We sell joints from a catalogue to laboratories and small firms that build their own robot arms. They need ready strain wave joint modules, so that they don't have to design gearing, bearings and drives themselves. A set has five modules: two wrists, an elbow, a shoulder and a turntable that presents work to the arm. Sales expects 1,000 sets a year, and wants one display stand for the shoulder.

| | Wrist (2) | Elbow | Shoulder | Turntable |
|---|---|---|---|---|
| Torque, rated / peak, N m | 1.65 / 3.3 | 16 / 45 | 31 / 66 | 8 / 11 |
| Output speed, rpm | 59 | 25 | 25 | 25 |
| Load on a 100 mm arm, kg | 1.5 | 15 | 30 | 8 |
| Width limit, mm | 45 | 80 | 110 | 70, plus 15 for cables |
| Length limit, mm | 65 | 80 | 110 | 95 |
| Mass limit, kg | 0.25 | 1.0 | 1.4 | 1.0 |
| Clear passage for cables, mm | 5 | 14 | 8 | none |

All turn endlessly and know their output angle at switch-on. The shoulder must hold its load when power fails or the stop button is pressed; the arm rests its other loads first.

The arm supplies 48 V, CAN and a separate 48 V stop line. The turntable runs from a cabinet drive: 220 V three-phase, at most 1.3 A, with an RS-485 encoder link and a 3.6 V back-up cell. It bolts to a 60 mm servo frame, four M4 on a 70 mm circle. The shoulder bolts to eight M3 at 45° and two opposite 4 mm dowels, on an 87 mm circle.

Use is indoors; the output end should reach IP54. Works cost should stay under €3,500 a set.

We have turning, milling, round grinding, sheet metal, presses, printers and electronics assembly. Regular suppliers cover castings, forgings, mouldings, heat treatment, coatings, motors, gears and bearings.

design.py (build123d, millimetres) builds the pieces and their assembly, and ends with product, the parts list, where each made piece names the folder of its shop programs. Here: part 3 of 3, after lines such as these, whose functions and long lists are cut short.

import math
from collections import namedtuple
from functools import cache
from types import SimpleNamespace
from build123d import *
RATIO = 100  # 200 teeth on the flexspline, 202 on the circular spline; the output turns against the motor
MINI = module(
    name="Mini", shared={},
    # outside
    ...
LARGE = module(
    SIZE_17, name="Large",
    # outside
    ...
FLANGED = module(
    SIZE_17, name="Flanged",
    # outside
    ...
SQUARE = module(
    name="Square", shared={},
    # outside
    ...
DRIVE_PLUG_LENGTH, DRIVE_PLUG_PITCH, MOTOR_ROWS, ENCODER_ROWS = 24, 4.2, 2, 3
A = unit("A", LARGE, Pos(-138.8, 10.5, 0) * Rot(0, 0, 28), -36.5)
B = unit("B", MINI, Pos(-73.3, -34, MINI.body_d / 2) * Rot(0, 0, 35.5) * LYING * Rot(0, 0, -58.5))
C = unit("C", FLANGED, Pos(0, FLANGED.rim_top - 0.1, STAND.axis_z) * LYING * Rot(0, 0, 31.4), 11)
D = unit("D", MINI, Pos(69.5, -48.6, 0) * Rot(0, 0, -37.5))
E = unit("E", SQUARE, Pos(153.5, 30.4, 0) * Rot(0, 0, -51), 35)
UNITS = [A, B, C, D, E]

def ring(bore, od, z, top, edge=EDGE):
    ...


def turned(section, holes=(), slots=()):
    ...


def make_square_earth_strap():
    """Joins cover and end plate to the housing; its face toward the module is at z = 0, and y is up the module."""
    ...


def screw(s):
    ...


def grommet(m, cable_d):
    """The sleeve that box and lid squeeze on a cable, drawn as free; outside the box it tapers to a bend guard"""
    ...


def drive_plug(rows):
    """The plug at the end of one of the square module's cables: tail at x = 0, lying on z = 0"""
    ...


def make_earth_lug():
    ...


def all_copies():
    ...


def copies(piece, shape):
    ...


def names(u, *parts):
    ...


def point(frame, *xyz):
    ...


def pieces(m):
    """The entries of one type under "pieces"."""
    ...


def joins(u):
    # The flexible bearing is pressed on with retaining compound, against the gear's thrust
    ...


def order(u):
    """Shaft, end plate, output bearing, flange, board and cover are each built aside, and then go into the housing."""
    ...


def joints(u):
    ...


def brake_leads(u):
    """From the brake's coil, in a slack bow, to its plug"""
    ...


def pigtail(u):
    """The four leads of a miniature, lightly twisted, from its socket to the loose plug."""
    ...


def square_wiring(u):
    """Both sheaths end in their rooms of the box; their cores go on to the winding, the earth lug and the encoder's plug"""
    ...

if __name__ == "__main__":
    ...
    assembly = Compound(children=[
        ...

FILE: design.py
        *copies("Square signal grommet", grommet(SQUARE, SQUARE.signal_d)),  # Square signal grommet
        *copies("Square drive plug", drive_plug(MOTOR_ROWS)),  # Square drive plug
        *copies("Square encoder plug", drive_plug(ENCODER_ROWS)),  # Square encoder plug
        *copies("Square earth lug", make_earth_lug()),  # Square earth lug
        *copies("Square earth washer", turned(ring(*SQUARE.earth_washer[:2], 0, SQUARE.earth_washer[2], 0))),  # Square earth washer
        *copies("Square earth screw", screw(SQUARE.earth_screw)),  # Square earth screw
        *copies("Square earth strap", make_square_earth_strap()),  # Square earth strap
        *copies("Square strap screw", screw(SQUARE.strap_screw)),  # Square strap screw
    ])

    product = {
        "name": "Strain wave joint modules",
        "yearly": 1000,  # sets of five modules; the cradle is a one-off for display
        "part_of": "robot arm",
        "pieces": {"Cradle": {"folder": "cradle", "material": "PLA", "finish": "#f47a35 plastic"}, **pieces(MINI), **pieces(FLANGED), **pieces(LARGE), **pieces(SQUARE)},
        "bodies": {"table": ["Cradle-1"], **{body: [c.name for c in all_copies() if c.body == body] for body in dict.fromkeys(c.body for c in all_copies() if c.body != "table")}},
        "joins": [join for u in UNITS for join in joins(u)] + [["Flanged housing-1", "Cradle-1", "rests"]],
        "joints": [joint for u in UNITS for joint in joints(u)],
        "couples": [{"follows": f"{u.letter} motor", "drive": u.letter, "ratio": -RATIO, "between": names(u, "flexible bearing", "flexspline"), "unit": True} for u in UNITS],
        "drives": [{"joint": u.letter, "by": names(u, "stator", "rotor"), "rated": u.m.rated, "peak": u.m.peak, "speed": 6 * u.m.rpm, "brake": u.m is FLANGED} for u in UNITS],
        "tools": [{"on": names(u, "inner ring")[0], "at": point(u.at, 0, 0, u.m.top), "payload_kg": u.m.payload} for u in UNITS],
        "spec": {"grams": 3930, "loads": [{"joint": u.letter, "newton_metres": u.m.rated} for u in UNITS],
                 "volts": 48,  # the four round modules; the square one takes 220 V from its drive
                 "mates": [["Square housing-1", f"PCD {SQUARE.mount_pcd}"], ["Flanged mounting flange-1", f"PCD {FLANGED.flange_pcd}"]]},
        "beside": [names(u, "housing")[0] for u in (A, B, D, E)],
        "cables": brake_leads(C) + square_wiring(E) + pigtail(B) + pigtail(D),
        "order": [{"put": ["Cradle-1"]}] + [step for u in (C, A, E, B, D) for step in order(u)],
        "show": [{"move": {"A": 180, "B": 360, "C": -180, "D": -360, "E": 180}, "seconds": 2.5}, {"move": {"A": 90, "B": 90, "C": -90, "D": -90, "E": 270}, "seconds": 1.5},
                 {"move": dict.fromkeys("ABCDE", 0), "seconds": 2.5}],
    }
